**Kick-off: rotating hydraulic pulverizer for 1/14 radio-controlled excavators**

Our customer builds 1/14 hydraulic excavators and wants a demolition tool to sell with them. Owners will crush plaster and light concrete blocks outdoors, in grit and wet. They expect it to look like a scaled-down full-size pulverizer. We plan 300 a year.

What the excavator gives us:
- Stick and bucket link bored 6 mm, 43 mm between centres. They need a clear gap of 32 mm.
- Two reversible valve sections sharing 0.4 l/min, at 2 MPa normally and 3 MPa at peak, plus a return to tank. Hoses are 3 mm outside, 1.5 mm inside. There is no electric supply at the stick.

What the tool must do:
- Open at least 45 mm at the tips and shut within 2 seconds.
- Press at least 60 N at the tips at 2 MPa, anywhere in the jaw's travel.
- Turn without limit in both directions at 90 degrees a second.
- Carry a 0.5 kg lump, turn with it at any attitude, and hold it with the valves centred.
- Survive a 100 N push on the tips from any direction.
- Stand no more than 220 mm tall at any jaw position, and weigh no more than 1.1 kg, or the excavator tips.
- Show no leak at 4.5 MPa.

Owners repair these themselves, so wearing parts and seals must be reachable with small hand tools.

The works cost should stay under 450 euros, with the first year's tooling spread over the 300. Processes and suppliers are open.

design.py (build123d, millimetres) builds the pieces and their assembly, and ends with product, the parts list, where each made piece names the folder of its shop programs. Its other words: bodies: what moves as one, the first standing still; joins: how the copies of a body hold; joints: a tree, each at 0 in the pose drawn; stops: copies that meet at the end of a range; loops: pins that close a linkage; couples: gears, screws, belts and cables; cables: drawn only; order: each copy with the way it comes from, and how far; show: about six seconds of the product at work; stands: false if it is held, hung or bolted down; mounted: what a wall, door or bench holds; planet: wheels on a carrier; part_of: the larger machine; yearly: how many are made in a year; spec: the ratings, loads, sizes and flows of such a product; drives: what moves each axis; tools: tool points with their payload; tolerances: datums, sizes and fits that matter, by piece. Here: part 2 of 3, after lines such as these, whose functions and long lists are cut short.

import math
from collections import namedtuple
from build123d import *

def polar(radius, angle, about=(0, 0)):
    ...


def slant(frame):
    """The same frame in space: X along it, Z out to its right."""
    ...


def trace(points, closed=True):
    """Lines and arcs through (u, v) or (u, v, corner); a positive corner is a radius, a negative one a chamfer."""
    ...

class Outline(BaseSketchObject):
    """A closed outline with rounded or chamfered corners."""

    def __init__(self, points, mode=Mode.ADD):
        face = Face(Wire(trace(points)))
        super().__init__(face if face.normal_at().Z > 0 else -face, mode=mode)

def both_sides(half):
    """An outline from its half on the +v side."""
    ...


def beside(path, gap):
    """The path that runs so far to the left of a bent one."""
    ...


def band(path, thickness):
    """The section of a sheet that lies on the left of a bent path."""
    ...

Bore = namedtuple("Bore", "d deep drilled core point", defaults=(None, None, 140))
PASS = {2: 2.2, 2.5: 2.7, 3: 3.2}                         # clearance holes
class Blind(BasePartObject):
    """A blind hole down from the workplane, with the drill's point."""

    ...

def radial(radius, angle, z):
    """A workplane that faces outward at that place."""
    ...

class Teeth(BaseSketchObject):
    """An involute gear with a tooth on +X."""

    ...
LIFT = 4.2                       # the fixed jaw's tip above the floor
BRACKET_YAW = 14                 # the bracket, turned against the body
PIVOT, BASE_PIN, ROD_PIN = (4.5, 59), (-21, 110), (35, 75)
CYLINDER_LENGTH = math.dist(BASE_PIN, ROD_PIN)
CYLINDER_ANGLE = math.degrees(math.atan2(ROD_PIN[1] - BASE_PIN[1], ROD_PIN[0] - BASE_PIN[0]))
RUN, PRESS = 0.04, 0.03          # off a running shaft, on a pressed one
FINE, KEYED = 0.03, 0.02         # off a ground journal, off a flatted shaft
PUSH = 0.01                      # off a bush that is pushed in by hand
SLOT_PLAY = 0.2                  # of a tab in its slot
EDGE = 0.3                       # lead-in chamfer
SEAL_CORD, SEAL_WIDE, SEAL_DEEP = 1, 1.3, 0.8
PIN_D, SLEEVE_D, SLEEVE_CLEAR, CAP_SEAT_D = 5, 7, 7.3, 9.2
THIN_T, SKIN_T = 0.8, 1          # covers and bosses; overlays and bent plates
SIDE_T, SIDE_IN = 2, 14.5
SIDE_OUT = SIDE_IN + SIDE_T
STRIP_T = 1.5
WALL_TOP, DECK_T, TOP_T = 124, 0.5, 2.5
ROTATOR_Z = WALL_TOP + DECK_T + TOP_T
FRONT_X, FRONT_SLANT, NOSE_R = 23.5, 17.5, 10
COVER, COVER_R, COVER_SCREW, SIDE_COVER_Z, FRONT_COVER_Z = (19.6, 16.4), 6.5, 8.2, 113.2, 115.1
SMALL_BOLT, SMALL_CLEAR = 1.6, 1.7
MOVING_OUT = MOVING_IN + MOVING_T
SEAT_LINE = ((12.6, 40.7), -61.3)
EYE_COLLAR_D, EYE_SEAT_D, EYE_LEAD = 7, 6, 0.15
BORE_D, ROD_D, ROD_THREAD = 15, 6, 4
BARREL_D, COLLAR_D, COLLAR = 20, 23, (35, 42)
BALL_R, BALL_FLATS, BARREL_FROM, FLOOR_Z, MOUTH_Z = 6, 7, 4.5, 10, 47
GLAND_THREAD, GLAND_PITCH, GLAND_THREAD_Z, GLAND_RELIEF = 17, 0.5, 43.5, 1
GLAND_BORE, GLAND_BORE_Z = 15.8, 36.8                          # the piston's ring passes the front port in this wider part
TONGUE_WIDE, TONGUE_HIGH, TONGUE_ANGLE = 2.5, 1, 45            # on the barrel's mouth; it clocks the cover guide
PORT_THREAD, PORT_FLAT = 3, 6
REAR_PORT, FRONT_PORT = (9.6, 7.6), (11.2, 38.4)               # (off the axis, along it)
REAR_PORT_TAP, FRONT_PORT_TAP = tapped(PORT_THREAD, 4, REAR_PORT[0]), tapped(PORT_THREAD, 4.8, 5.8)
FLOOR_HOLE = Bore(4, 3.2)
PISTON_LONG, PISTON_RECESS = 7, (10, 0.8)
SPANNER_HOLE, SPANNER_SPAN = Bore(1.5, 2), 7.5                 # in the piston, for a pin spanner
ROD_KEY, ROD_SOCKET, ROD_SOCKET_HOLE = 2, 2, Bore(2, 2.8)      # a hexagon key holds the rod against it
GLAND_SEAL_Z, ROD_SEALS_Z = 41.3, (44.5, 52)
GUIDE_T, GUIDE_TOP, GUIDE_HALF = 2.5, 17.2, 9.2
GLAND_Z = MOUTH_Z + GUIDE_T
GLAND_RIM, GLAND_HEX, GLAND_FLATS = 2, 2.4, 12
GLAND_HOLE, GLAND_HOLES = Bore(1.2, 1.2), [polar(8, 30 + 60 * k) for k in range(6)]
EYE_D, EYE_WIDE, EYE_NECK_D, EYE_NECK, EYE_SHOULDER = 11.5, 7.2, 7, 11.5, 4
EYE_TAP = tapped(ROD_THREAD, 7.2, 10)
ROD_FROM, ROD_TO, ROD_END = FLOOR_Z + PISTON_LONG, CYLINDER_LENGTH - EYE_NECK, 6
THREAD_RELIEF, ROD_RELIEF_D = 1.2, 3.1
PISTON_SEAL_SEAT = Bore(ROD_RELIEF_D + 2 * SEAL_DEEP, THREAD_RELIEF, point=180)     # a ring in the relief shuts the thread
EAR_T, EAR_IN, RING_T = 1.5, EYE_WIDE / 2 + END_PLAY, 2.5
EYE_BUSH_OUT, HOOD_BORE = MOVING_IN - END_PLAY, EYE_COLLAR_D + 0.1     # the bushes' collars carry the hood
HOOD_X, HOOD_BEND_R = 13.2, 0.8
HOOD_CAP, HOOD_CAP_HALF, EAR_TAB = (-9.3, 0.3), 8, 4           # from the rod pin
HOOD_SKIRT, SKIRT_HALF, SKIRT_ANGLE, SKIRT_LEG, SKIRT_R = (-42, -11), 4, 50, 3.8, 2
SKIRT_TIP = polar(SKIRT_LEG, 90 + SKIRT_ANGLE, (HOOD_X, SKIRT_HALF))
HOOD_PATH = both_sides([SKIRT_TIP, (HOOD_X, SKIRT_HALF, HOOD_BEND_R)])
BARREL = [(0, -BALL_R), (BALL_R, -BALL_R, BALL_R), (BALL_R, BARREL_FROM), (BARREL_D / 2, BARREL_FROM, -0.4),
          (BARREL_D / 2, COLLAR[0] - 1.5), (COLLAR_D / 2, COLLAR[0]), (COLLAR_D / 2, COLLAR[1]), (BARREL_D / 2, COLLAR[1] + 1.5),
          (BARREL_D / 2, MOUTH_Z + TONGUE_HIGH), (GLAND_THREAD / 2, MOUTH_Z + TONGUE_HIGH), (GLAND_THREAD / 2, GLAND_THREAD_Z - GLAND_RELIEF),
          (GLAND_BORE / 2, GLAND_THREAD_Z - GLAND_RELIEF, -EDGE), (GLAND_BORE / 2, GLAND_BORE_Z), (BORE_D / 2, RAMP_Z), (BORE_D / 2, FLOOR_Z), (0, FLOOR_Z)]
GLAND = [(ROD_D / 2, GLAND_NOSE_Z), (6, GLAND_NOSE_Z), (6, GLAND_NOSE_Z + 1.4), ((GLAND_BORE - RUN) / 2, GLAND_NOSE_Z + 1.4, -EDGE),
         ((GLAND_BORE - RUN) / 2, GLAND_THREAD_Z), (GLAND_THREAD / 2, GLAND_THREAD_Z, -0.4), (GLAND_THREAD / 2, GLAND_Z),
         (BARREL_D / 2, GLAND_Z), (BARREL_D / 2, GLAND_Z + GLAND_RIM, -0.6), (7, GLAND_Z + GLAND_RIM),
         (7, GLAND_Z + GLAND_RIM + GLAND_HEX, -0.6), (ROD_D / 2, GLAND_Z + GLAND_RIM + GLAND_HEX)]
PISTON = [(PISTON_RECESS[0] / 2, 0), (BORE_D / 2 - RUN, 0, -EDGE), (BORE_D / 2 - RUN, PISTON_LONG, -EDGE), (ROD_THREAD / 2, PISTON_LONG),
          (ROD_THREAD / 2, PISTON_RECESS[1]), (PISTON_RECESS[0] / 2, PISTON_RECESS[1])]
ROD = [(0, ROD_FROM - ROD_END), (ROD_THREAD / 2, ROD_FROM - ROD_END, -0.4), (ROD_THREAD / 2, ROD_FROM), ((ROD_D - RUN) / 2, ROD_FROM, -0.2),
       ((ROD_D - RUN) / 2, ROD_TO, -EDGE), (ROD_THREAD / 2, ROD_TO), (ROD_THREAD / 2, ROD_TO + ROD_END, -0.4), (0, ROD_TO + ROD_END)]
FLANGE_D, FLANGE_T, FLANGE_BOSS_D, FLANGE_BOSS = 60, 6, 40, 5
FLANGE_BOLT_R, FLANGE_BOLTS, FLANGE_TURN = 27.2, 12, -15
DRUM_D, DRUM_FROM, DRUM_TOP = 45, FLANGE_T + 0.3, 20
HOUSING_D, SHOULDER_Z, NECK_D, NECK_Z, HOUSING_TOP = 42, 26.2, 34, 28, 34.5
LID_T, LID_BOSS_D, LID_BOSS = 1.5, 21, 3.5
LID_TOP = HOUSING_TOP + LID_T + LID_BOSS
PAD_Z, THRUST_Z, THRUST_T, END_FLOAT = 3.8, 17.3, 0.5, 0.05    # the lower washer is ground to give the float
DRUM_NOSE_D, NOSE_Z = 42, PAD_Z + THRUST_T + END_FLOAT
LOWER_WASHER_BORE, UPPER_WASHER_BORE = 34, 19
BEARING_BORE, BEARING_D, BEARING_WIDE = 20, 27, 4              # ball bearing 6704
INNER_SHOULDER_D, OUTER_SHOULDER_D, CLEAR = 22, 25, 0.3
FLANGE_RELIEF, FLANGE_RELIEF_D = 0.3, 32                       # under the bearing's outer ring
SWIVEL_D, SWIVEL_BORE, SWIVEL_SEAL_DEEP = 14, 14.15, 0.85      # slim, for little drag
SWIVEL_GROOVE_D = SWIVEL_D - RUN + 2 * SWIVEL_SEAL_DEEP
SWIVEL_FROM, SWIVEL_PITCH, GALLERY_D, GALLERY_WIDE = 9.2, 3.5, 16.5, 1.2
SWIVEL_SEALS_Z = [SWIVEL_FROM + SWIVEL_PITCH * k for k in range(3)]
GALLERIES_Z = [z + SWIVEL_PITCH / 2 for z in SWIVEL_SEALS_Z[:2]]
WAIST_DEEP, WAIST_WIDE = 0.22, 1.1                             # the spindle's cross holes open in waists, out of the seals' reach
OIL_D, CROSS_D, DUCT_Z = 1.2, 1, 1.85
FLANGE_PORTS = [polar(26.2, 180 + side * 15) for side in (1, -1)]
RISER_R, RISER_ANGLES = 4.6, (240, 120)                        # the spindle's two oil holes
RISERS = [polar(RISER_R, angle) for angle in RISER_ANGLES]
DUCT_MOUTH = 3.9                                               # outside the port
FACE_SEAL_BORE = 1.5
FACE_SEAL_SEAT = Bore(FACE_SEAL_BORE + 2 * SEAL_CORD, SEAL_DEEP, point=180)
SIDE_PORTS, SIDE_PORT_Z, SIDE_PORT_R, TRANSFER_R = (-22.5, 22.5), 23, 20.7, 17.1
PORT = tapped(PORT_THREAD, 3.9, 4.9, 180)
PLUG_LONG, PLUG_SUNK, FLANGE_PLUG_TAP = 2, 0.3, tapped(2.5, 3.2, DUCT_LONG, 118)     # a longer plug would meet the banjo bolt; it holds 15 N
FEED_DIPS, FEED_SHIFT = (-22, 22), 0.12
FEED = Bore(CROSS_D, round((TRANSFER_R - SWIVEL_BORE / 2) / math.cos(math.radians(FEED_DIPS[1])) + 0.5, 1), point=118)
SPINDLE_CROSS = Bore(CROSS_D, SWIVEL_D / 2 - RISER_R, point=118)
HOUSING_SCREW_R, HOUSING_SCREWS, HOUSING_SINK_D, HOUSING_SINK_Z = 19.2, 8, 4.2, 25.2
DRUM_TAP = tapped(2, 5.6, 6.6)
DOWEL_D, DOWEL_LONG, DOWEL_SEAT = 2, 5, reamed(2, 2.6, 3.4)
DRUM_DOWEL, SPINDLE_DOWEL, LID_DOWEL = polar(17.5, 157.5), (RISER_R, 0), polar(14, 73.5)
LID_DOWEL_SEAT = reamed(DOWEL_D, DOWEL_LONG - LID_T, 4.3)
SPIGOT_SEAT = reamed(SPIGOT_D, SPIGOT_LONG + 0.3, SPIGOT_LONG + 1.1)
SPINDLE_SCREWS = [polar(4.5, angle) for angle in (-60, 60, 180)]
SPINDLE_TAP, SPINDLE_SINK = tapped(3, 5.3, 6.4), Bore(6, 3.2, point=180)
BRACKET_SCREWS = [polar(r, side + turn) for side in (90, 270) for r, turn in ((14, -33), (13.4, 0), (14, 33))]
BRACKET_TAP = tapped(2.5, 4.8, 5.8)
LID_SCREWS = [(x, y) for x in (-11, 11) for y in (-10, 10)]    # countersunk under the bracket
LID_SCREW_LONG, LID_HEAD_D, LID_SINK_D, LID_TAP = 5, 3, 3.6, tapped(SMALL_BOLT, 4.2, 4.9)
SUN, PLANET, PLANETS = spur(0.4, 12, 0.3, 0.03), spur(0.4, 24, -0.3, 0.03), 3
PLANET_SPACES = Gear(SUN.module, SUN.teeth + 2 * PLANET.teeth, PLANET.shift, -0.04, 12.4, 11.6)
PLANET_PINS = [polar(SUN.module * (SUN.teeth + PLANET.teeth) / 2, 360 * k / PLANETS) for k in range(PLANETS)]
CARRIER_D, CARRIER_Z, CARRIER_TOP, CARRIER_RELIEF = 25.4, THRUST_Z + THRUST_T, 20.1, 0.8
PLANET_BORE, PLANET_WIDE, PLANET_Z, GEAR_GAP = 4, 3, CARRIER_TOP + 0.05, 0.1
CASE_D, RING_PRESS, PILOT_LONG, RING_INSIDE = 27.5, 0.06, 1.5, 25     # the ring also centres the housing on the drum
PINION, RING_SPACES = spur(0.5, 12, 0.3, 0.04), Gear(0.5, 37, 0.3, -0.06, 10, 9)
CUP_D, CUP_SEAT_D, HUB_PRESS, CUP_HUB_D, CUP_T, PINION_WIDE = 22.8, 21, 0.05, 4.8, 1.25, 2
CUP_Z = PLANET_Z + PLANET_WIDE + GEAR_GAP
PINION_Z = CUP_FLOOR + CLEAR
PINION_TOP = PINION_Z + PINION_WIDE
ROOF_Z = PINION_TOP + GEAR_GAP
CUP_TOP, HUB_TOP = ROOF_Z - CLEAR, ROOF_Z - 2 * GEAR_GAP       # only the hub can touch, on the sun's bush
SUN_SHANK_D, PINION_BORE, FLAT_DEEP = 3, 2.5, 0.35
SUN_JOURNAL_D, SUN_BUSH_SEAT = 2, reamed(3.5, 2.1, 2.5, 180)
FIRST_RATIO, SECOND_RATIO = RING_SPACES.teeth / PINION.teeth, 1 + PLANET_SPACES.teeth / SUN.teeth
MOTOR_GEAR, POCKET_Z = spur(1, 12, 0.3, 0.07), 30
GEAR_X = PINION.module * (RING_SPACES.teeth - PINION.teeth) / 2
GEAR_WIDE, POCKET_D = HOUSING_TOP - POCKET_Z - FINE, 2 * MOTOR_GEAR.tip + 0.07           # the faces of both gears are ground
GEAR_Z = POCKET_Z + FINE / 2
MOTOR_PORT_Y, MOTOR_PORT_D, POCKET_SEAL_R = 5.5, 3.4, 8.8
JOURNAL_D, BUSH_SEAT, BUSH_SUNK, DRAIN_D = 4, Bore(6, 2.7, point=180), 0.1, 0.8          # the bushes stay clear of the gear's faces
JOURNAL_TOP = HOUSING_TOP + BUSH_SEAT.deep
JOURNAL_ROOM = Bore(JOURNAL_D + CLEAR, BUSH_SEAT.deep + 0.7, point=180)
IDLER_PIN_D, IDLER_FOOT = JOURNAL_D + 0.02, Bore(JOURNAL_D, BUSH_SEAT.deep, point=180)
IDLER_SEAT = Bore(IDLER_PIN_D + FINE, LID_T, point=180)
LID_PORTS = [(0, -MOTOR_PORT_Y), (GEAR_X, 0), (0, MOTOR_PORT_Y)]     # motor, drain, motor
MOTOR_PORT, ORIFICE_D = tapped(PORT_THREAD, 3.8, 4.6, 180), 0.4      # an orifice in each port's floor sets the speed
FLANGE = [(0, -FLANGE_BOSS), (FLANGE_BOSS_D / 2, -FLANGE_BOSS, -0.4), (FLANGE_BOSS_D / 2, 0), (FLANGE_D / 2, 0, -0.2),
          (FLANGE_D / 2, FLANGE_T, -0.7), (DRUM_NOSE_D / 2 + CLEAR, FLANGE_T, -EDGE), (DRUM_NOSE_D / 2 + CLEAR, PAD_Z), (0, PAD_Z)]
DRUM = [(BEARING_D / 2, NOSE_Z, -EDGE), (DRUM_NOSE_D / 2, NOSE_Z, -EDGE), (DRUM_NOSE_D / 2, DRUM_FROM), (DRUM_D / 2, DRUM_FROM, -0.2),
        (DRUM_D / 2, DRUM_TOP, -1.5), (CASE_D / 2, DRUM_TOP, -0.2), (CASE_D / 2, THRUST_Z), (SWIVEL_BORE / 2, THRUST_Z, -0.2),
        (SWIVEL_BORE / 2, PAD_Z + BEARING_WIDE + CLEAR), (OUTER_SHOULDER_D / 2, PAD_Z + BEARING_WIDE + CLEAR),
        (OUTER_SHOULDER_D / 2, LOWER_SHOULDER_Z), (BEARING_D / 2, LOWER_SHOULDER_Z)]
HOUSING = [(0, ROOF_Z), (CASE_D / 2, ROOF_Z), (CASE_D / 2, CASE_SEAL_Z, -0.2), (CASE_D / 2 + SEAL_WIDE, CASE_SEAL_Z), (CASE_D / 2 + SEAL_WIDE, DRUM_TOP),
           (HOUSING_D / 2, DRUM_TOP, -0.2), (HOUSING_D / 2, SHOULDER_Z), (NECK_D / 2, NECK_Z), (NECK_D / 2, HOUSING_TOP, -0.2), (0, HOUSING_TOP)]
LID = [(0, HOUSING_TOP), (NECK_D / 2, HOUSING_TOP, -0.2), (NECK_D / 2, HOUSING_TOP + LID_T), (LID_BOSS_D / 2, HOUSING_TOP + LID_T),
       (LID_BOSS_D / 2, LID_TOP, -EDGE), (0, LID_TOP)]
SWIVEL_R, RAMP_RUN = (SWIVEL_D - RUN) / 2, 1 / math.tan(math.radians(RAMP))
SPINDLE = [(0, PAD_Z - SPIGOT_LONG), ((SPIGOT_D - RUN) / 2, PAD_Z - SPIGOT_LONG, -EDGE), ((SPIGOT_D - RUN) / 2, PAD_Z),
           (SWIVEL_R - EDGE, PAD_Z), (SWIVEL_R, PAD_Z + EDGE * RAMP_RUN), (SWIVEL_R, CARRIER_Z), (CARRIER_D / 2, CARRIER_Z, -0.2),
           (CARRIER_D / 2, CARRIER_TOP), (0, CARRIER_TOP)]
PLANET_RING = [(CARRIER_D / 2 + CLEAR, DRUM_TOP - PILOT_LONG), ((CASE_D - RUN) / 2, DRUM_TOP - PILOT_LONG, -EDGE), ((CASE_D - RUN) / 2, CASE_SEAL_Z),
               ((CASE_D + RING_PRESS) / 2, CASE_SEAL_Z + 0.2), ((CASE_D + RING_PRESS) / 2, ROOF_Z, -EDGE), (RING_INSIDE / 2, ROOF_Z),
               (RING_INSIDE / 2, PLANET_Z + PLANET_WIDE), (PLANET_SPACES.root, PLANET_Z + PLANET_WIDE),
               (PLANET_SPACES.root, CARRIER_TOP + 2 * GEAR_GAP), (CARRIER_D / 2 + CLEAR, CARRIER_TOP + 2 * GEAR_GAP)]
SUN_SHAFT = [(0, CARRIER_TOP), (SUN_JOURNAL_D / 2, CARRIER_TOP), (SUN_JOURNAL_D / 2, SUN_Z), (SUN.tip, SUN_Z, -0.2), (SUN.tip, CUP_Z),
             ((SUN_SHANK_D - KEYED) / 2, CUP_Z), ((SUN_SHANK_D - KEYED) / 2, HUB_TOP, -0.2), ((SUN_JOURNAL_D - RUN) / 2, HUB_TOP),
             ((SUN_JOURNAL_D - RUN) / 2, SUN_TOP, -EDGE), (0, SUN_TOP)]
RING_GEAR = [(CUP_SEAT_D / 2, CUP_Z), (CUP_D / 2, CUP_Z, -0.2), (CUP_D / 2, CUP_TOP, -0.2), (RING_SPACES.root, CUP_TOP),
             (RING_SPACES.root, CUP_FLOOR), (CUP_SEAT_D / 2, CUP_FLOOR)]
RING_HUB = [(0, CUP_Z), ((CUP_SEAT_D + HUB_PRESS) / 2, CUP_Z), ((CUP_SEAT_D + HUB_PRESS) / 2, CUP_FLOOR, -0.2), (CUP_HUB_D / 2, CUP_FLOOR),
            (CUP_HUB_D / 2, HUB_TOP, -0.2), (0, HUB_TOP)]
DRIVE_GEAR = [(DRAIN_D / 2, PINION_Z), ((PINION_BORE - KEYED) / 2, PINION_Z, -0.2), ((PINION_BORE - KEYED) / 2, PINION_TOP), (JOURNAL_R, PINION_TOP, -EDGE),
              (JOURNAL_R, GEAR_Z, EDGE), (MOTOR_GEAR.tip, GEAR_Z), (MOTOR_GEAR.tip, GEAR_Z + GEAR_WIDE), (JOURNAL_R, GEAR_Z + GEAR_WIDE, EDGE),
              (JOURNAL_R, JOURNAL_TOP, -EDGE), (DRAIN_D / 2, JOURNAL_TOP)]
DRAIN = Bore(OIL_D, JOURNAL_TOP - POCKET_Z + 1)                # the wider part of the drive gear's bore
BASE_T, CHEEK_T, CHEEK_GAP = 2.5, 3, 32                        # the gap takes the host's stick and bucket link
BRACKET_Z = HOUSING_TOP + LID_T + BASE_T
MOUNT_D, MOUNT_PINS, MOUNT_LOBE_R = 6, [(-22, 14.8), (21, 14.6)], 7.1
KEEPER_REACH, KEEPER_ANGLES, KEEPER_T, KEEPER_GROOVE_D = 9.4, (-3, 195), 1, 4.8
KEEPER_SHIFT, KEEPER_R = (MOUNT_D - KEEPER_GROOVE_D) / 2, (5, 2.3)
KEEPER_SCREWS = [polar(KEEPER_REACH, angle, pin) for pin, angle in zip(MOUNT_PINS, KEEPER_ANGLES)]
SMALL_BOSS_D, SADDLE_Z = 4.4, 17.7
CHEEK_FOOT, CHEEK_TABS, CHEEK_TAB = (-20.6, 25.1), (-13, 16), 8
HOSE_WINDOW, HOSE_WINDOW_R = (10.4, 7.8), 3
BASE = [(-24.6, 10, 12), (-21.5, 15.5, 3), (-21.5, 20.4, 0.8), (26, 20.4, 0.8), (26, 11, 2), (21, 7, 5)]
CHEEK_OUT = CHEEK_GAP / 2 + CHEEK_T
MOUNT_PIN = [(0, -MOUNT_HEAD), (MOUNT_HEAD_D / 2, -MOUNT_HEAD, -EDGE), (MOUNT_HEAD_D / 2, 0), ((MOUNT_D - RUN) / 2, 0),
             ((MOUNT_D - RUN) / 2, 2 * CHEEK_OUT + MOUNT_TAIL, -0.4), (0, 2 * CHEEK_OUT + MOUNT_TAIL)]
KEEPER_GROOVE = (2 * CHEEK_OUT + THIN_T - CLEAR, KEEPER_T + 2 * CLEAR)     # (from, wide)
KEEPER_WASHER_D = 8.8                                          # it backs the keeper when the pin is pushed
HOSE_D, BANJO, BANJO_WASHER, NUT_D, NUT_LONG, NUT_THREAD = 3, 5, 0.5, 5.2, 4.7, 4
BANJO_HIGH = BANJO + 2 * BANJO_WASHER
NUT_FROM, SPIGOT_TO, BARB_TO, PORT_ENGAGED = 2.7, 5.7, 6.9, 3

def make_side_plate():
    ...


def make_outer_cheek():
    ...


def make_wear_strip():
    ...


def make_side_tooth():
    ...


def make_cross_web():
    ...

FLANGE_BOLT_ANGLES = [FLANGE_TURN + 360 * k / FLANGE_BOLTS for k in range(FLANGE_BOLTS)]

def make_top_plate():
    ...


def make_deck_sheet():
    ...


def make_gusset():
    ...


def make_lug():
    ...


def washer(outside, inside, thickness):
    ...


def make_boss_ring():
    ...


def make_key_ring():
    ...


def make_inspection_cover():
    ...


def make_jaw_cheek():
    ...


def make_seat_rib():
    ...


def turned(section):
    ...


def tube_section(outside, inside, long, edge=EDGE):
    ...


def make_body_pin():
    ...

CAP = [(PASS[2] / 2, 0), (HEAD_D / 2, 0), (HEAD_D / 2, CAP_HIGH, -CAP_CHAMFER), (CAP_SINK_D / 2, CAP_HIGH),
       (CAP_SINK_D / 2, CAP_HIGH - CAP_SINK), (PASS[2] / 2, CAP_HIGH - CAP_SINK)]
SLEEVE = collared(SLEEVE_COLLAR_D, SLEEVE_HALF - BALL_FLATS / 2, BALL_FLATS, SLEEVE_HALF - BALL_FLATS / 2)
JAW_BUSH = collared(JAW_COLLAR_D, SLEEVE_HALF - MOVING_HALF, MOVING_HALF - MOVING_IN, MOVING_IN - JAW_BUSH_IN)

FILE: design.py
EYE_COLLAR, EYE_BUSH_LONG = EYE_BUSH_OUT - EYE_WIDE / 2, EYE_BUSH_OUT - 0.1
EYE_BUSH = [(PIN_D / 2, 0), (EYE_COLLAR_D / 2, 0, -EDGE), (EYE_COLLAR_D / 2, EYE_COLLAR), ((EYE_SEAT_D - PUSH) / 2, EYE_COLLAR),
            ((EYE_SEAT_D - PUSH) / 2, EYE_BUSH_LONG, -EYE_LEAD), (PIN_D / 2, EYE_BUSH_LONG, -EYE_LEAD)]
BEARING_BUSH = tube_section(BEARING_BORE, SWIVEL_D, BEARING_WIDE)
MOTOR_BUSH = tube_section(BUSH_SEAT.d + PRESS, JOURNAL_D, BUSH_SEAT.deep - BUSH_SUNK, 0.2)
SUN_BUSH = tube_section(SUN_BUSH_SEAT.d + PRESS, SUN_JOURNAL_D, SUN_BUSH_SEAT.deep, 0.2)
IDLER_PIN = tube_section(IDLER_PIN_D, OIL_D, IDLER_FOOT.deep + HOUSING_TOP - POCKET_Z + IDLER_SEAT.deep - GEAR_GAP)


def make_pin_cap():
    return turned(CAP)


def make_sleeve():
    return turned(SLEEVE)


def make_jaw_bush():
    return turned(JAW_BUSH)


def make_eye_bush():
    return turned(EYE_BUSH)


# ---------------------------------------------------------------- cylinder

def groove(d_from, d_to, z, wide=SEAL_WIDE):
    """The ring that a groove takes out between two diameters, with its middle at z."""
    return Pos(0, 0, z - wide / 2) * washer(max(d_from, d_to), min(d_from, d_to), wide)


def sleeve_seat(d, wide, lead, both):
    """A hole along Y through an eye, with a lead-in on its -Y side or on both."""
    mouth = [(0, wide / 2), (d / 2 + lead, wide / 2), (d / 2, wide / 2 - lead)]
    return Rot(90, 0, 0) * turned(both_sides(mouth) if both else [*mouth, (d / 2, -wide / 2), (0, -wide / 2)])


def tongue(play=0):
    """The strip that holds the barrel's tongue."""
    with BuildSketch() as strip:
        Rectangle(BARREL_D / 2 + play, TONGUE_WIDE + play, rotation=TONGUE_ANGLE, align=(Align.MIN, Align.CENTER))
    return strip.sketch


def make_barrel():
    with BuildPart() as barrel:
        add(turned(BARREL))
        with BuildSketch(Plane.XY.offset(MOUTH_Z)):
            Circle(BARREL_D)
            add(tongue(), mode=Mode.SUBTRACT)
        extrude(amount=TONGUE_HIGH, mode=Mode.SUBTRACT)
        with Locations((0, 0, BARREL_FROM)):
            with GridLocations(0, BALL_FLATS + BARREL_D, 1, 2):
                Box(BARREL_D, BARREL_D, BARREL_D, align=(Align.CENTER, Align.CENTER, Align.MAX), mode=Mode.SUBTRACT)
        add(sleeve_seat(SLEEVE_D, BALL_FLATS, EDGE, both=False), mode=Mode.SUBTRACT)
        with Locations((0, 0, FLOOR_Z)):
            Blind(FLOOR_HOLE)
        for (out, z), bore in ((REAR_PORT, REAR_PORT_TAP), (FRONT_PORT, FRONT_PORT_TAP)):
            with Locations(radial(out, 180, z)):
                Box(PORT_FLAT, BARREL_D, 2, align=(Align.CENTER, Align.CENTER, Align.MIN), mode=Mode.SUBTRACT)
                Blind(bore)
    return barrel.part


def make_gland():
    with BuildPart() as gland:
        add(turned(GLAND))
        add(groove(GLAND_BORE + 1, GLAND_BORE - 2 * SEAL_DEEP, GLAND_SEAL_Z), mode=Mode.SUBTRACT)
        add(groove(GLAND_THREAD + 1, GLAND_BORE, GLAND_Z - THREAD_RELIEF / 2, THREAD_RELIEF), mode=Mode.SUBTRACT)
        for z in ROD_SEALS_Z:
            add(groove(ROD_D - 1, ROD_D + 2 * SEAL_DEEP - RUN, z), mode=Mode.SUBTRACT)
        with BuildSketch(Plane.XY.offset(GLAND_Z + GLAND_RIM)):
            Circle(BARREL_D)
            RegularPolygon(GLAND_FLATS / 2, 6, major_radius=False, mode=Mode.SUBTRACT)
        extrude(amount=GLAND_HEX, mode=Mode.SUBTRACT)
        with Locations(*[(*at, GLAND_Z + GLAND_RIM) for at in GLAND_HOLES]):
            Blind(GLAND_HOLE)
    return gland.part


def make_piston():
    with BuildPart() as piston:
        add(turned(PISTON))
        add(groove(BORE_D + 1, BORE_D - 2 * SEAL_DEEP, PISTON_LONG / 2), mode=Mode.SUBTRACT)
        with Locations((0, 0, PISTON_LONG)):
            Blind(PISTON_SEAL_SEAT)
        with Locations(Location((0, 0, PISTON_RECESS[1]), (180, 0, 0))):
            with GridLocations(SPANNER_SPAN, 0, 2, 1):
                Blind(SPANNER_HOLE)
    return piston.part


def make_rod():
    with BuildPart() as rod:
        add(turned(ROD))
        for z in (ROD_FROM - THREAD_RELIEF / 2, ROD_TO + THREAD_RELIEF / 2):
            add(groove(ROD_THREAD + 1, ROD_RELIEF_D, z, THREAD_RELIEF), mode=Mode.SUBTRACT)
        with Locations(Location((0, 0, ROD_FROM - ROD_END), (180, 0, 0))):
            Blind(ROD_SOCKET_HOLE)
        with BuildSketch(Plane.XY.offset(ROD_FROM - ROD_END)):
            RegularPolygon(ROD_KEY / 2, 6, major_radius=False)
        extrude(amount=ROD_SOCKET, mode=Mode.SUBTRACT)
    return rod.part


def make_rod_eye():
    with BuildPart() as eye:
        with BuildSketch(Plane.XZ):
            Circle(EYE_D / 2)
            with Locations((0, -EYE_SHOULDER)):
                Rectangle(EYE_D, EYE_D, align=(Align.CENTER, Align.MAX), mode=Mode.SUBTRACT)
        extrude(amount=EYE_WIDE / 2, both=True)
        with BuildSketch(Plane.XY.offset(-EYE_NECK)):
            Circle(EYE_NECK_D / 2)
        extrude(amount=EYE_NECK - EYE_SHOULDER)
        add(sleeve_seat(EYE_SEAT_D, EYE_WIDE, EYE_LEAD, both=True), mode=Mode.SUBTRACT)
        with Locations(Location((0, 0, -EYE_NECK), (180, 0, 0))):
            Blind(EYE_TAP)
    return eye.part


def make_cover_guide():
    top, tip = beside(HOOD_PATH, THIN_T + CLEAR)[1::-1]
    floor = SKIRT_TIP[0] - CLEAR
    with BuildPart() as guide:
        with BuildSketch():
            Circle(BARREL_D / 2)
            Outline(both_sides([(0, GUIDE_HALF), (GUIDE_TOP, GUIDE_HALF, 2)]))
            Circle((GLAND_THREAD + SLOT_PLAY) / 2, mode=Mode.SUBTRACT)
            add(tongue(SLOT_PLAY), mode=Mode.SUBTRACT)
            Outline(both_sides([(floor, tip[1] + CLEAR, 0.4), (tip[0], tip[1] + CLEAR, 0.4), (top[0], top[1] + 0.1, 1)]), mode=Mode.SUBTRACT)
        extrude(amount=GUIDE_T)
    return guide.part


def make_hood():
    neck = SKIRT_HALF - 1
    with BuildPart() as hood:
        with BuildSketch(Plane.XY.offset(HOOD_SKIRT[0])):
            Outline(band(HOOD_PATH, THIN_T))
        extrude(amount=HOOD_SKIRT[1] - HOOD_SKIRT[0])
        fillet([edge for edge in hood.edges() if abs(edge.length - THIN_T) < 1e-3 and abs(edge.center().Y) > SKIRT_TIP[1]], SKIRT_R)
        with BuildSketch(Plane((HOOD_X, 0, 0), x_dir=(0, 0, 1), z_dir=(1, 0, 0))):
            Outline(both_sides([(HOOD_SKIRT[1], neck), (HOOD_CAP[0], neck, 0.6), (HOOD_CAP[0], HOOD_CAP_HALF, 2), (HOOD_CAP[1], HOOD_CAP_HALF, 1.5)]))
            with GridLocations(0, 2 * EAR_IN + EAR_T, 1, 2):
                Rectangle(2 * EAR_TAB + SLOT_PLAY, EAR_T + SLOT_PLAY, mode=Mode.SUBTRACT)
        extrude(amount=THIN_T)
    return hood.part


def make_hood_ear():
    with BuildPart() as ear:
        with BuildSketch():
            Circle(EYE_D / 2)
            Outline([(HOOD_X, 0), (HOOD_X, HOOD_CAP[0] + 0.8), polar(EYE_D / 2, -104), polar(EYE_D / 2, 64)])
            with Locations((HOOD_X, 0)):
                Rectangle(THIN_T, EAR_TAB, align=(Align.MIN, Align.MAX))
            Circle(HOOD_BORE / 2, mode=Mode.SUBTRACT)
        extrude(amount=EAR_T)
    return ear.part


def make_hood_ring():
    return washer(EYE_D, HOOD_BORE, RING_T)


# ---------------------------------------------------------------- rotator

def drilled(deep):
    return Bore(OIL_D, deep)


def make_flange():
    with BuildPart() as flange:
        add(turned(FLANGE))
        add(groove(INNER_SHOULDER_D, FLANGE_RELIEF_D, PAD_Z - FLANGE_RELIEF / 2, FLANGE_RELIEF), mode=Mode.SUBTRACT)
        with PolarLocations(FLANGE_BOLT_R, FLANGE_BOLTS):
            Hole(SMALL_CLEAR / 2)
        with Locations((0, 0, PAD_Z)):
            Blind(SPIGOT_SEAT)
            with Locations(SPINDLE_DOWEL):
                Blind(DOWEL_SEAT)
            with Locations(*RISERS):
                Blind(drilled(PAD_Z - DUCT_Z))
        with Locations(*SPINDLE_SCREWS):
            Hole(PASS[3] / 2)
        with Locations(*[Location((*p, -FLANGE_BOSS), (180, 0, 0)) for p in SPINDLE_SCREWS]):
            Blind(SPINDLE_SINK)
        with Locations(*[(*port, FLANGE_T) for port in FLANGE_PORTS]):
            Blind(PORT)
        with Locations(*DUCTS):
            Blind(FLANGE_PLUG_TAP)
    return flange.part


DUCT_ANGLES = [math.degrees(math.atan2(port[1] - riser[1], port[0] - riser[0])) for port, riser in zip(FLANGE_PORTS, RISERS)]
DUCTS = [Pos(*port) * radial(DUCT_MOUTH, angle, DUCT_Z) for port, angle in zip(FLANGE_PORTS, DUCT_ANGLES)]


def feed(angle, z, dip):
    """The workplane of a feed, just inside the bore; a positive dip runs outward and down."""
    wall = Vector(*polar(SWIVEL_BORE / 2, angle), z + math.copysign(FEED_SHIFT, dip))
    back = Vector(*polar(-math.cos(math.radians(dip)), angle), math.sin(math.radians(dip)))
    return Plane(wall + back * 0.5, z_dir=back).location


FEEDS = [feed(*row) for row in zip(SIDE_PORTS, GALLERIES_Z, FEED_DIPS)]
DROPS = [drilled(round(DRUM_TOP - (place * Pos(0, 0, -FEED.deep)).position.Z + 0.7, 1)) for place in FEEDS]


def make_swivel_drum():
    with BuildPart() as drum:
        add(turned(DRUM))
        for z in SWIVEL_SEALS_Z:
            add(groove(SWIVEL_D, SWIVEL_GROOVE_D, z), mode=Mode.SUBTRACT)
        for z in GALLERIES_Z:
            add(groove(SWIVEL_D, GALLERY_D, z, GALLERY_WIDE), mode=Mode.SUBTRACT)
        for angle, drop in zip(SIDE_PORTS, DROPS):
            with Locations((*polar(TRANSFER_R, angle), DRUM_TOP)):
                Blind(FACE_SEAL_SEAT)
                Blind(drop)
        with Locations(*FEEDS):
            Blind(FEED)
        with Locations((0, 0, DRUM_TOP)):
            with PolarLocations(HOUSING_SCREW_R, HOUSING_SCREWS):
                Blind(DRUM_TAP)
            with Locations(DRUM_DOWEL):
                Blind(DOWEL_SEAT)
    return drum.part


def motor_pocket():
    with BuildSketch() as pocket:
        with GridLocations(2 * GEAR_X, 0, 2, 1):
            Circle(POCKET_D / 2)
        SlotCenterToCenter(2 * MOTOR_PORT_Y, MOTOR_PORT_D, rotation=90)
    return pocket.sketch


def make_motor_housing():
    with BuildPart() as housing:
        add(turned(HOUSING))
        with BuildSketch(Plane.XY.offset(POCKET_Z)):
            add(motor_pocket())
        extrude(amount=HOUSING_TOP - POCKET_Z, mode=Mode.SUBTRACT)
        with BuildSketch(Plane.XY.offset(HOUSING_TOP)):
            SlotCenterToCenter(2 * GEAR_X, 2 * POCKET_SEAL_R + SEAL_WIDE)
            SlotCenterToCenter(2 * GEAR_X, 2 * POCKET_SEAL_R - SEAL_WIDE, mode=Mode.SUBTRACT)
        extrude(amount=-SEAL_DEEP, mode=Mode.SUBTRACT)
        with Locations((-GEAR_X, 0, POCKET_Z)):
            CounterBoreHole(JOURNAL_ROOM.d / 2, BUSH_SEAT.d / 2, BUSH_SEAT.deep)
        with Locations((GEAR_X, 0, POCKET_Z)):
            CounterBoreHole(OIL_D / 2, IDLER_FOOT.d / 2, IDLER_FOOT.deep)
        with Locations(Location((0, 0, ROOF_Z), (180, 0, 0))):
            Blind(SUN_BUSH_SEAT)
        with Locations((0, 0, HOUSING_TOP)):
            with Locations(*BRACKET_SCREWS):
                Blind(BRACKET_TAP)
            with Locations(*LID_SCREWS):
                Blind(LID_TAP)
            with Locations(LID_DOWEL):
                Blind(LID_DOWEL_SEAT)
            with PolarLocations(HOUSING_SCREW_R, HOUSING_SCREWS):
                CounterBoreHole(PASS[2] / 2, HOUSING_SINK_D / 2, HOUSING_TOP - HOUSING_SINK_Z)
        with Locations(Location((*DRUM_DOWEL, DRUM_TOP), (180, 0, 0))):
            Blind(DOWEL_SEAT)
        for angle in SIDE_PORTS:
            with Locations(radial(SIDE_PORT_R, angle, SIDE_PORT_Z)):
                Box(2 * (NECK_Z - SIDE_PORT_Z), NECK_D / 2, 1, align=(Align.CENTER, Align.CENTER, Align.MIN), mode=Mode.SUBTRACT)
                Blind(PORT)
            with Locations(Location((*polar(TRANSFER_R, angle), DRUM_TOP), (180, 0, 0))):
                Blind(drilled(SIDE_PORT_Z - DRUM_TOP))
    return housing.part


def make_motor_lid():
    with BuildPart() as lid:
        add(turned(LID))
        with Locations((0, 0, HOUSING_TOP + LID_T)):
            with Locations(*BRACKET_SCREWS):
                Hole(PASS[2.5] / 2)
            with Locations(*LID_SCREWS):
                CounterSinkHole(SMALL_CLEAR / 2, LID_SINK_D / 2, counter_sink_angle=90)
            with Locations(LID_DOWEL):
                Hole(DOWEL_D / 2)
        with Locations((0, 0, LID_TOP)):
            with Locations(*LID_PORTS[::2]):
                Blind(MOTOR_PORT)
                Hole(ORIFICE_D / 2)
            with Locations(LID_PORTS[1]):
                Hole(PORT_THREAD / 2)
        with Locations(Location((-GEAR_X, 0, HOUSING_TOP), (180, 0, 0))):
            Blind(BUSH_SEAT)
            Blind(JOURNAL_ROOM)
        with Locations(Location((GEAR_X, 0, HOUSING_TOP), (180, 0, 0))):
            Blind(IDLER_SEAT)
    return lid.part

def waist(z, proud):
    """The section of a waist in the spindle, with its ramps drawn on until they stand so proud."""
    floor, ramp = SWIVEL_R - WAIST_DEEP, (WAIST_DEEP + proud) * RAMP_RUN
    return [(SWIVEL_R + proud, z - WAIST_WIDE / 2 - ramp), (floor, z - WAIST_WIDE / 2), (floor, z + WAIST_WIDE / 2), (SWIVEL_R + proud, z + WAIST_WIDE / 2 + ramp)]


def make_spindle():
    with BuildPart() as spindle:
        add(turned(SPINDLE))
        add([turned(waist(z, 0.1)) for z in GALLERIES_Z], mode=Mode.SUBTRACT)
        add(groove(SWIVEL_D, 2 * (SWIVEL_R - WAIST_DEEP), CARRIER_Z - CARRIER_RELIEF / 2, CARRIER_RELIEF), mode=Mode.SUBTRACT)
        with BuildSketch(Plane.XY.offset(CARRIER_TOP)):
            with Locations(*PLANET_PINS):
                Circle((PLANET_BORE - RUN) / 2)
        extrude(amount=PLANET_WIDE)
        with Locations(*[Location((*p, PAD_Z), (180, 0, 0)) for p in SPINDLE_SCREWS]):
            Blind(SPINDLE_TAP)
        with Locations(Location((*SPINDLE_DOWEL, PAD_Z), (180, 0, 0))):
            Blind(DOWEL_SEAT)
        for angle, z in zip(RISER_ANGLES, GALLERIES_Z):
            with Locations(Location((*polar(RISER_R, angle), PAD_Z), (180, 0, 0))):
                Blind(FACE_SEAL_SEAT)
                Blind(drilled(z - PAD_Z + 0.7))
            with Locations(radial(SWIVEL_D / 2, angle, z)):
                Blind(SPINDLE_CROSS)
    return spindle.part


def make_lower_washer():
    return washer(DRUM_NOSE_D + CLEAR, LOWER_WASHER_BORE, THRUST_T)


def make_upper_washer():
    return washer(CASE_D - CLEAR, UPPER_WASHER_BORE, THRUST_T)


def make_planet_ring():
    with BuildPart() as ring:
        add(turned(PLANET_RING))
        with BuildSketch(Plane.XY.offset(DRUM_TOP)):
            Teeth(PLANET_SPACES)
        extrude(amount=ROOF_Z - DRUM_TOP, mode=Mode.SUBTRACT)
    return ring.part


def wheel(gear, bore, wide):
    """A gear that runs on a pin."""
    with BuildPart() as piece:
        with BuildSketch():
            Teeth(gear)
            Circle(bore / 2, mode=Mode.SUBTRACT)
        extrude(amount=wide)
        chamfer([edge for edge in piece.edges() if edge.is_closed], 0.2)
    return piece.part


def make_planet():
    return wheel(PLANET, PLANET_BORE, PLANET_WIDE)


def flat_at(d):
    """How far the flat of a shaft lies from its axis; d is the size of the bore that it fits."""
    return (d - KEYED) / 2 - FLAT_DEEP


def flatted_bore(d):
    with BuildSketch() as bore:
        Circle(d / 2)
        with Locations((d / 2 - FLAT_DEEP, 0)):
            Rectangle(d, d, align=(Align.MIN, Align.CENTER), mode=Mode.SUBTRACT)
    return bore.sketch


def toothed_shaft(gear, section, d, start, end):
    """Teeth on a turned shaft, which has a flat from start to end."""
    with BuildPart() as shaft:
        with BuildSketch(Plane.XY.offset(section[0][1])):
            Teeth(gear)
        extrude(amount=section[-1][1] - section[0][1])
        add(turned(section), mode=Mode.INTERSECT)
        with Locations((flat_at(d), 0, start)):
            Box(d, d, end - start, align=(Align.MIN, Align.CENTER, Align.MIN), mode=Mode.SUBTRACT)
    return shaft.part


def make_sun_shaft():
    return toothed_shaft(SUN, SUN_SHAFT, SUN_SHANK_D, CUP_Z, HUB_TOP)


def make_ring_gear():
    with BuildPart() as ring:
        add(turned(RING_GEAR))
        with BuildSketch(Plane.XY.offset(CUP_Z)):
            Teeth(RING_SPACES)
        extrude(amount=CUP_TOP - CUP_Z, mode=Mode.SUBTRACT)
    return ring.part


def make_ring_hub():
    with BuildPart() as hub:
        add(turned(RING_HUB))
        with BuildSketch(Plane.XY.offset(CUP_Z)):
            add(flatted_bore(SUN_SHANK_D))
        extrude(amount=HUB_TOP - CUP_Z, mode=Mode.SUBTRACT)
    return hub.part


def make_pinion():
    with BuildPart() as pinion:
        with BuildSketch():
            Teeth(PINION)
            add(flatted_bore(PINION_BORE), mode=Mode.SUBTRACT)
        extrude(amount=PINION_WIDE)
    return pinion.part


def make_drive_gear():
    with BuildPart() as gear:
        add(toothed_shaft(MOTOR_GEAR, DRIVE_GEAR, PINION_BORE, PINION_Z, PINION_TOP))
        with Locations((0, 0, JOURNAL_TOP)):
            Blind(DRAIN)
    return gear.part


def make_idler_gear():
    return wheel(MOTOR_GEAR, IDLER_SEAT.d, GEAR_WIDE)


def make_idler_pin():
    return turned(IDLER_PIN)


def make_sun_bush():
    return turned(SUN_BUSH)


def make_bearing_bush():
    return turned(BEARING_BUSH)


def make_motor_bush():
    return turned(MOTOR_BUSH)


# ---------------------------------------------------------------- bracket

def make_bracket_cheek():
    rear, front = MOUNT_PINS
    with BuildPart() as cheek:
        with BuildSketch():
            with BuildLine():
                foot = Polyline(polar(MOUNT_LOBE_R, 216, rear), (CHEEK_FOOT[0], 0), (CHEEK_FOOT[1], 0), (CHEEK_FOOT[1] + 0.1, 3))
                waist = TangentArc(foot @ 1, polar(MOUNT_LOBE_R, -32, front), tangent=foot % 1)
                nose = ThreePointArc(waist @ 1, polar(MOUNT_LOBE_R, 45, front), polar(MOUNT_LOBE_R, 110, front))
                saddle = ThreePointArc(nose @ 1, ((rear[0] + front[0]) / 2, SADDLE_Z), polar(MOUNT_LOBE_R, 70, rear))
                ThreePointArc(saddle @ 1, polar(MOUNT_LOBE_R, 135, rear), foot @ 0)
            make_face()
            with Locations(*[(x, 0) for x in CHEEK_TABS]):
                Rectangle(CHEEK_TAB, 2 * BASE_T)
            RectangleRounded(HOSE_WINDOW[0], 2 * HOSE_WINDOW[1], HOSE_WINDOW_R, mode=Mode.SUBTRACT)
            with Locations(*MOUNT_PINS):
                Circle(MOUNT_D / 2, mode=Mode.SUBTRACT)
            with Locations(*KEEPER_SCREWS):
                Circle(1, mode=Mode.SUBTRACT)
        extrude(amount=CHEEK_T)
    return cheek.part


def make_bracket_base():
    with BuildPart() as base:
        with BuildSketch():
            Outline(both_sides(BASE))
            Circle((LID_BOSS_D + SLOT_PLAY) / 2, mode=Mode.SUBTRACT)
            with Locations(*BRACKET_SCREWS):
                Circle(PASS[2.5] / 2, mode=Mode.SUBTRACT)
            with Locations(*[(x, 0) for x in CHEEK_TABS]):
                with GridLocations(0, CHEEK_GAP + CHEEK_T, 1, 2):
                    Rectangle(CHEEK_TAB + SLOT_PLAY, CHEEK_T + SLOT_PLAY, mode=Mode.SUBTRACT)
        extrude(amount=BASE_T)
    return base.part


def make_bracket_boss():
    return washer(SMALL_BOSS_D, PASS[2], THIN_T)


def make_keeper_washer():
    return washer(KEEPER_WASHER_D, MOUNT_D + SLOT_PLAY, THIN_T)


def make_mount_pin():
    start, wide = KEEPER_GROOVE
    with BuildPart() as pin:
        add(turned(MOUNT_PIN))
        add(groove(MOUNT_D + 1, KEEPER_GROOVE_D, start + wide / 2, wide), mode=Mode.SUBTRACT)
    return pin.part


def make_pin_keeper():
    """Slips over the pin, and slides sideways into its groove before it is screwed down."""
    eye, tail = (KEEPER_SHIFT, 0), (KEEPER_REACH, 0)
    flank = math.degrees(math.acos((KEEPER_R[0] - KEEPER_R[1]) / (tail[0] - eye[0])))
    with BuildPart() as keeper:
        with BuildSketch():
            Outline(both_sides([polar(KEEPER_R[0], flank, eye), polar(KEEPER_R[1], flank, tail)]))
            for place, radius, hole in ((eye, KEEPER_R[0], MOUNT_D + SLOT_PLAY), (tail, KEEPER_R[1], PASS[2])):
                with Locations(place):
                    Circle(radius)
                    Circle(hole / 2, mode=Mode.SUBTRACT)
        extrude(amount=KEEPER_T)
    return keeper.part


# ---------------------------------------------------------------- bought parts

def socket_screw(d, long, head):
    """ISO 4762 cap screw; head: (diameter, height, key)."""
    with BuildPart() as screw:
        add(turned([(0, -long), (d / 2, -long, -0.12 * d), (d / 2, 0), (head[0] / 2, 0), (head[0] / 2, head[1], -0.1 * d), (0, head[1])]))
        with BuildSketch(Plane.XY.offset(head[1])):
            RegularPolygon(head[2] / 2, 6, major_radius=False)
        extrude(amount=-0.55 * head[1], mode=Mode.SUBTRACT)
    return screw.part


def make_button_screw():
    """ISO 7380 M2.5 x 8."""
    with BuildPart() as screw:
        add(turned([(0, -8), (1.25, -8, -0.3), (1.25, 0), (2.35, 0), (2.35, 0.6, 0.6), (1.2, 1.4, 1.5), (0, 1.4)]))
        with BuildSketch(Plane.XY.offset(1.4)):
            RegularPolygon(0.75, 6, major_radius=False)
        extrude(amount=-1, mode=Mode.SUBTRACT)
    return screw.part


def make_lid_screw():
    """ISO 7046, with a cross recess."""
    r, rim = SMALL_BOLT / 2, (LID_SINK_D - LID_HEAD_D) / 2
    with BuildPart() as screw:
        add(turned([(0, -LID_SCREW_LONG), (r, -LID_SCREW_LONG, -0.2), (r, r - LID_SINK_D / 2), (LID_HEAD_D / 2, -rim), (LID_HEAD_D / 2, 0), (0, 0)]))
        with BuildSketch():
            for turn in (0, 90):
                Rectangle(SMALL_BOLT, 0.35, rotation=turn)
        extrude(amount=-0.5, mode=Mode.SUBTRACT)
    return screw.part


def hexagon_screw(d, long, flats, high, collar=0):
    """A model maker's screw with a small hexagon head, and a collar if it has one."""
    with BuildPart() as screw:
        with BuildSketch():
            RegularPolygon(flats / 2, 6, major_radius=False)
        extrude(amount=high)
        add(turned([(0, 0), (0.58 * flats, 0), (0.58 * flats, high, -0.1 * flats), (0, high)]), mode=Mode.INTERSECT)
        add(turned([(0, -long), (d / 2, -long, -0.12 * d), (d / 2, 0), (0, 0)]))
        if collar:
            Cylinder(collar / 2, 0.4, align=(Align.CENTER, Align.CENTER, Align.MIN))
    return screw.part


def plug(d, key):
    """ISO 4026, set in with thread sealant."""
    with BuildPart() as screw:
        add(turned([(0, -PLUG_LONG), (d / 2, -PLUG_LONG, -0.12 * d), (d / 2, 0), (0, 0)]))
        with BuildSketch():
            RegularPolygon(key / 2, 6, major_radius=False)
        extrude(amount=-0.4 * d, mode=Mode.SUBTRACT)
    return screw.part


def dowel(d, long):
    """ISO 2338."""
    return turned([(0, 0), (d / 2, 0, -0.1 * d), (d / 2, long, -0.1 * d), (0, long)])


def o_ring(bore):
    with BuildPart() as ring:
        Torus((bore + SEAL_CORD) / 2, SEAL_CORD / 2)
    return ring.part


def make_pocket_seal():
    """An O-ring as it lies in the oval groove round the motor's gears."""
    with BuildPart() as ring:
        with BuildSketch(Plane.YZ.offset(GEAR_X)):
            with Locations((POCKET_SEAL_R, 0)):
                Circle(SEAL_CORD / 2)
        sweep(path=oval())
    return ring.part


def oval():
    x, r = GEAR_X, POCKET_SEAL_R
    return Wire([Edge.make_line((x, r), (-x, r)), Edge.make_three_point_arc((-x, r), (-x - r, 0), (-x, -r)),
                 Edge.make_line((-x, -r), (x, -r)), Edge.make_three_point_arc((x, -r), (x + r, 0), (x, r))])


def make_bearing_inner():
    return turned([(BEARING_BORE / 2, 0, -0.2), (11.1, 0), (11.1, BEARING_WIDE), (BEARING_BORE / 2, BEARING_WIDE, -0.2)])


def make_bearing_outer():
    """With the balls and the two seals."""
    seal, top = OUTER_SHOULDER_D / 2, BEARING_WIDE
    return turned([(11.15, 0.2), (seal, 0.2), (seal, 0), (BEARING_D / 2, 0, -0.2), (BEARING_D / 2, top, -0.2), (seal, top), (seal, top - 0.2), (11.15, top - 0.2)])


HOSE_TAIL = [(NUT_THREAD / 2, BANJO / 2), (NUT_THREAD / 2, SPIGOT_TO, -EDGE), (0.9, SPIGOT_TO), (0.9, BARB_TO, -0.15), (OIL_D / 2, BARB_TO)]
ALONG_X = Rot(0, 90, 0)


def make_banjo():
    """With its two sealing washers."""
    with BuildPart() as banjo:
        with BuildSketch(Plane.XY.offset(BANJO_WASHER)):
            Outline(both_sides([(-BANJO / 2, BANJO / 2, -0.7), (BANJO / 2, BANJO / 2, -0.4)]))
        extrude(amount=BANJO)
        Cylinder(BANJO / 2 - 0.1, BANJO_HIGH, align=(Align.CENTER, Align.CENTER, Align.MIN))
        with Locations(Pos(0, 0, BANJO_HIGH / 2) * ALONG_X):
            add(turned([(OIL_D / 2, BANJO / 2), *HOSE_TAIL]))
            Cylinder(OIL_D / 2, BARB_TO, align=(Align.CENTER, Align.CENTER, Align.MIN), mode=Mode.SUBTRACT)
        Hole((PORT_THREAD + 0.1) / 2)
        with Locations((0, 0, BANJO_HIGH / 2)):
            Cylinder(2.05, 2, mode=Mode.SUBTRACT)
    return banjo.part


def make_banjo_bolt():
    long = BANJO_HIGH + PORT_ENGAGED
    with BuildPart() as bolt:
        add(hexagon_screw(PORT_THREAD, long, 4.5, 2))
        with Locations(Location((0, 0, -long), (180, 0, 0))):
            Blind(Bore(1.4, long - BANJO_HIGH / 2 + 0.7))
        with Locations((0, 0, -BANJO_HIGH / 2)):
            Cylinder(OIL_D / 2, 2 * PORT_THREAD, rotation=(0, 90, 0), mode=Mode.SUBTRACT)
    return bolt.part


def make_nipple():
    with BuildPart() as nipple:
        with BuildSketch():
            RegularPolygon(BANJO / 2, 6, major_radius=False, rotation=30)
        extrude(amount=BANJO / 2)
        Hole(OIL_D / 2)
        add(turned([(OIL_D / 2, -PORT_ENGAGED), (PORT_THREAD / 2, -PORT_ENGAGED, -EDGE), (PORT_THREAD / 2, 0), (NUT_THREAD / 2, 0), *HOSE_TAIL]))
    return nipple.part


def make_hose_nut():
    """Diamond knurled."""
    thread, ridges = SPIGOT_TO - NUT_FROM + 0.5, 14
    star = Face(Wire(trace([polar(NUT_D / 2 - 0.22 * (k % 2), 180 * k / ridges) for k in range(2 * ridges)])))
    left, right = (Solid.extrude_linear_with_rotation(star, (0, 0, 0), (0, 0, NUT_LONG - 1), twist) for twist in (-360 * 2 / ridges, 360 * 2 / ridges))
    with BuildPart() as nut:
        with Locations((0, 0, 0.5)):
            add(left)
            add(right.rotate(Axis.Z, 7), mode=Mode.INTERSECT)
        Cylinder(NUT_D / 2 - 0.25, NUT_LONG, align=(Align.CENTER, Align.CENTER, Align.MIN))
        add(turned([(0, 0), (NUT_THREAD / 2, 0), (NUT_THREAD / 2, thread), (HOSE_D / 2 + 0.05, thread), (HOSE_D / 2 + 0.05, NUT_LONG), (0, NUT_LONG)]), mode=Mode.SUBTRACT)
    return nut.part


# ---------------------------------------------------------------- places

BODY = Pos(0, 0, LIFT)
SPIN = BODY * Pos(0, 0, ROTATOR_Z) * Rot(0, 0, FLANGE_TURN)
MOUNT = BODY * Pos(0, 0, ROTATOR_Z) * Rot(0, 0, BRACKET_YAW)
BRACKET = MOUNT * Pos(0, 0, BRACKET_Z)
CYLINDER = BODY * slant((BASE_PIN, 90 + CYLINDER_ANGLE))
EYE = CYLINDER * Pos(0, 0, CYLINDER_LENGTH)
JAW_SEAT = BODY * slant(SEAT_LINE)
UPSIDE_DOWN = Rot(180, 0, 0)
MOTOR_TURN = (FLANGE_TURN - BRACKET_YAW - 180) * FIRST_RATIO     # the pinion, in mesh with the cup
MOTOR_SHAFT = MOUNT * Pos(-GEAR_X, 0, 0) * Rot(0, 0, MOTOR_TURN)


def pair(inner, thickness, frame=BODY, at=(0, 0)):
    """Places of two upright plates that stand so far to each side of the middle; the near one first."""
    return [frame * Pos(at[0], y, at[1]) * Rot(90, 0, 0) for y in (-inner, inner + thickness)]


def outward(at, y, frame=BODY):
    """A place on a side face, with Z pointing away from the middle."""
    return frame * Pos(at[0], y, at[1]) * Rot(90 if y < 0 else -90, 0, 0)


COVERS = [outward((0, SIDE_COVER_Z), -SIDE_OUT), outward((0, SIDE_COVER_Z), SIDE_OUT), BODY * Plane.YZ.offset(FRONT_X + SKIN_T).location * Pos(0, FRONT_COVER_Z)]
PINS = [(BASE_PIN, SIDE_OUT), (PIVOT, SIDE_OUT), (ROD_PIN, MOVING_OUT)]
BOSSES = [(BASE_PIN, SIDE_OUT), (PIVOT, SIDE_OUT + SKIN_T)]
KEEPERS = [BRACKET * Pos(pin[0], CHEEK_OUT + THIN_T, pin[1]) * Rot(-90, 0, -angle) for pin, angle in zip(MOUNT_PINS, KEEPER_ANGLES)]
BANJOS = [*[MOUNT * Pos(*port, LID_TOP) for port in LID_PORTS],
          *[SPIN * Pos(*port, FLANGE_T) * Rot(0, 0, heading) for port, heading in zip(FLANGE_PORTS, (236, 222))],
          CYLINDER * radial(FRONT_PORT[0], 180, FRONT_PORT[1]) * Rot(0, 0, 150), CYLINDER * radial(REAR_PORT[0], 180, REAR_PORT[1]) * Rot(0, 0, 200)]
NIPPLES = [MOUNT * radial(SIDE_PORT_R, angle, SIDE_PORT_Z) for angle in SIDE_PORTS]
TAILS = [*[place * Pos(0, 0, BANJO_HIGH / 2) * ALONG_X for place in BANJOS], *NIPPLES]


if __name__ == "__main__":
    side_plate, outer_cheek, side_tooth = make_side_plate(), make_outer_cheek(), make_side_tooth()
    cross_web, gusset, lug, boss_ring, cover = make_cross_web(), make_gusset(), make_lug(), make_boss_ring(), make_inspection_cover()
    jaw_cheek, seat_rib, jaw_bush, eye_bush, key_ring = make_jaw_cheek(), make_seat_rib(), make_jaw_bush(), make_eye_bush(), make_key_ring()
    body_pin, cap, ear, ring = make_body_pin(), make_pin_cap(), make_hood_ear(), make_hood_ring()
    bracket_cheek, bracket_boss, mount_pin, keeper = make_bracket_cheek(), make_bracket_boss(), make_mount_pin(), make_pin_keeper()
    keeper_washer, motor_bush, planet, lid_screw = make_keeper_washer(), make_motor_bush(), make_planet(), make_lid_screw()
    cap_screw, housing_screw, spindle_screw = socket_screw(2, 5, (3.8, 2, 1.5)), socket_screw(2, 10, (3.8, 2, 1.5)), socket_screw(3, 10, (5.5, 3, 2.5))
    flange_bolt, tooth_screw = hexagon_screw(SMALL_BOLT, 8, 2.5, 1.7), hexagon_screw(2, 4, 2.8, 1.8, 3.8)
    cover_screw, front_screw, keeper_screw = hexagon_screw(SMALL_BOLT, 3, 2.2, 1), hexagon_screw(SMALL_BOLT, 2, 2.2, 1), hexagon_screw(2, 4, 3, 1.5)
    button_screw, flange_plug, small_dowel = make_button_screw(), plug(2.5, 1.3), dowel(DOWEL_D, DOWEL_LONG)
    swivel_seal, face_seal, rod_seal = o_ring(SWIVEL_D), o_ring(FACE_SEAL_BORE), o_ring(ROD_D)
    banjo, banjo_bolt, nipple, hose_nut = make_banjo(), make_banjo_bolt(), make_nipple(), make_hose_nut()

    assembly = Compound(children=[
        *[place * bracket_cheek for place in pair(CHEEK_GAP / 2, CHEEK_T, BRACKET)],  # Bracket cheek
        BRACKET * Pos(0, 0, -BASE_T) * make_bracket_base(),  # Bracket base-1
        *[outward(at, y, BRACKET) * bracket_boss for y in (-CHEEK_OUT, CHEEK_OUT) for at in KEEPER_SCREWS],  # Bracket boss
        *[outward(at, -CHEEK_OUT, BRACKET) * UPSIDE_DOWN * mount_pin for at in MOUNT_PINS],  # Mount pin
        *[outward(at, CHEEK_OUT, BRACKET) * keeper_washer for at in MOUNT_PINS],  # Keeper washer
        *[place * keeper for place in KEEPERS],  # Pin keeper
        *[place * Pos(KEEPER_REACH, 0, KEEPER_T) * keeper_screw for place in KEEPERS],  # Keeper screw
        *[BRACKET * Pos(*at) * button_screw for at in BRACKET_SCREWS],  # Bracket screw

        MOUNT * make_motor_lid(),  # Motor lid-1
        MOUNT * make_motor_housing(),  # Motor housing-1
        MOUNT * Pos(0, 0, HOUSING_TOP - SEAL_DEEP / 2) * make_pocket_seal(),  # Pocket seal-1
        *[MOUNT * Pos(*at, HOUSING_TOP + LID_T) * lid_screw for at in LID_SCREWS],  # Lid screw
        MOUNT * Pos(-GEAR_X, 0, POCKET_Z - BUSH_SEAT.deep) * motor_bush,  # Motor bush-1
        MOUNT * Pos(-GEAR_X, 0, JOURNAL_TOP) * UPSIDE_DOWN * motor_bush,  # Motor bush-2
        MOTOR_SHAFT * make_drive_gear(),  # Drive gear-1
        MOTOR_SHAFT * Pos(0, 0, PINION_Z) * make_pinion(),  # Pinion-1
        MOUNT * Pos(GEAR_X, 0, GEAR_Z) * Rot(0, 0, 180 / MOTOR_GEAR.teeth - MOTOR_TURN) * make_idler_gear(),  # Idler gear-1
        MOUNT * Pos(GEAR_X, 0, POCKET_Z - IDLER_FOOT.deep) * make_idler_pin(),  # Idler pin-1
        MOUNT * Pos(0, 0, ROOF_Z) * make_sun_bush(),  # Sun bush-1
        SPIN * make_ring_gear(),  # Ring gear-1
        SPIN * make_ring_hub(),  # Ring hub-1
        SPIN * make_sun_shaft(),  # Sun shaft-1
        *[SPIN * Pos(*at, PLANET_Z) * Rot(0, 0, 180 / PLANET.teeth) * planet for at in PLANET_PINS],  # Planet
        SPIN * Rot(0, 0, 180 / PLANET_SPACES.teeth) * make_planet_ring(),  # Planet ring-1
        MOUNT * Pos(0, 0, DRUM_TOP + SEAL_DEEP / 2) * o_ring(CASE_D),  # Case seal-1
        MOUNT * Pos(*LID_DOWEL, HOUSING_TOP + LID_T - DOWEL_LONG) * small_dowel,  # Dowel-1
        MOUNT * Pos(*DRUM_DOWEL, DRUM_TOP - DOWEL_LONG / 2) * small_dowel,  # Dowel-2
        SPIN * Pos(*SPINDLE_DOWEL, PAD_Z - DOWEL_LONG / 2) * small_dowel,  # Dowel-3
        *[MOUNT * Pos(*polar(HOUSING_SCREW_R, 360 * k / HOUSING_SCREWS), HOUSING_SINK_Z) * housing_screw for k in range(HOUSING_SCREWS)],  # Housing screw
        MOUNT * make_swivel_drum(),  # Swivel drum-1
        *[MOUNT * Pos(0, 0, z) * swivel_seal for z in SWIVEL_SEALS_Z],  # Swivel seal
        *[MOUNT * Pos(*polar(TRANSFER_R, angle), DRUM_TOP - SEAL_DEEP / 2) * face_seal for angle in SIDE_PORTS],  # Face seal
        *[SPIN * Pos(*riser, PAD_Z + SEAL_DEEP / 2) * face_seal for riser in RISERS],  # Face seal
        *[SPIN * duct * Pos(0, 0, -PLUG_SUNK) * flange_plug for duct in DUCTS],  # Flange plug
        MOUNT * Pos(0, 0, PAD_Z) * make_bearing_outer(),  # Bearing outer ring-1
        SPIN * Pos(0, 0, PAD_Z) * make_bearing_inner(),  # Bearing inner ring-1
        MOUNT * Pos(0, 0, THRUST_Z) * make_upper_washer(),  # Upper washer-1
        SPIN * Pos(0, 0, PAD_Z) * make_lower_washer(),  # Lower washer-1
        SPIN * make_spindle(),  # Spindle-1
        SPIN * Pos(0, 0, PAD_Z) * make_bearing_bush(),  # Bearing bush-1
        SPIN * make_flange(),  # Flange-1
        *[SPIN * Pos(*at, SPINDLE_SINK.deep - FLANGE_BOSS) * UPSIDE_DOWN * spindle_screw for at in SPINDLE_SCREWS],  # Spindle screw
        *[BODY * Pos(*polar(FLANGE_BOLT_R, angle), ROTATOR_Z + FLANGE_T) * flange_bolt for angle in FLANGE_BOLT_ANGLES],  # Flange bolt

        BODY * Pos(0, 0, WALL_TOP + DECK_T) * make_top_plate(),  # Top plate-1
        BODY * Pos(0, 0, WALL_TOP) * make_deck_sheet(),  # Deck sheet-1
        *[place * side_plate for place in pair(SIDE_IN, SIDE_T)],  # Side plate
        *[place * outer_cheek for place in pair(SIDE_OUT, SKIN_T)],  # Outer cheek
        pair(SIDE_OUT + SKIN_T, STRIP_T)[0] * make_wear_strip(),  # Wear strip-1
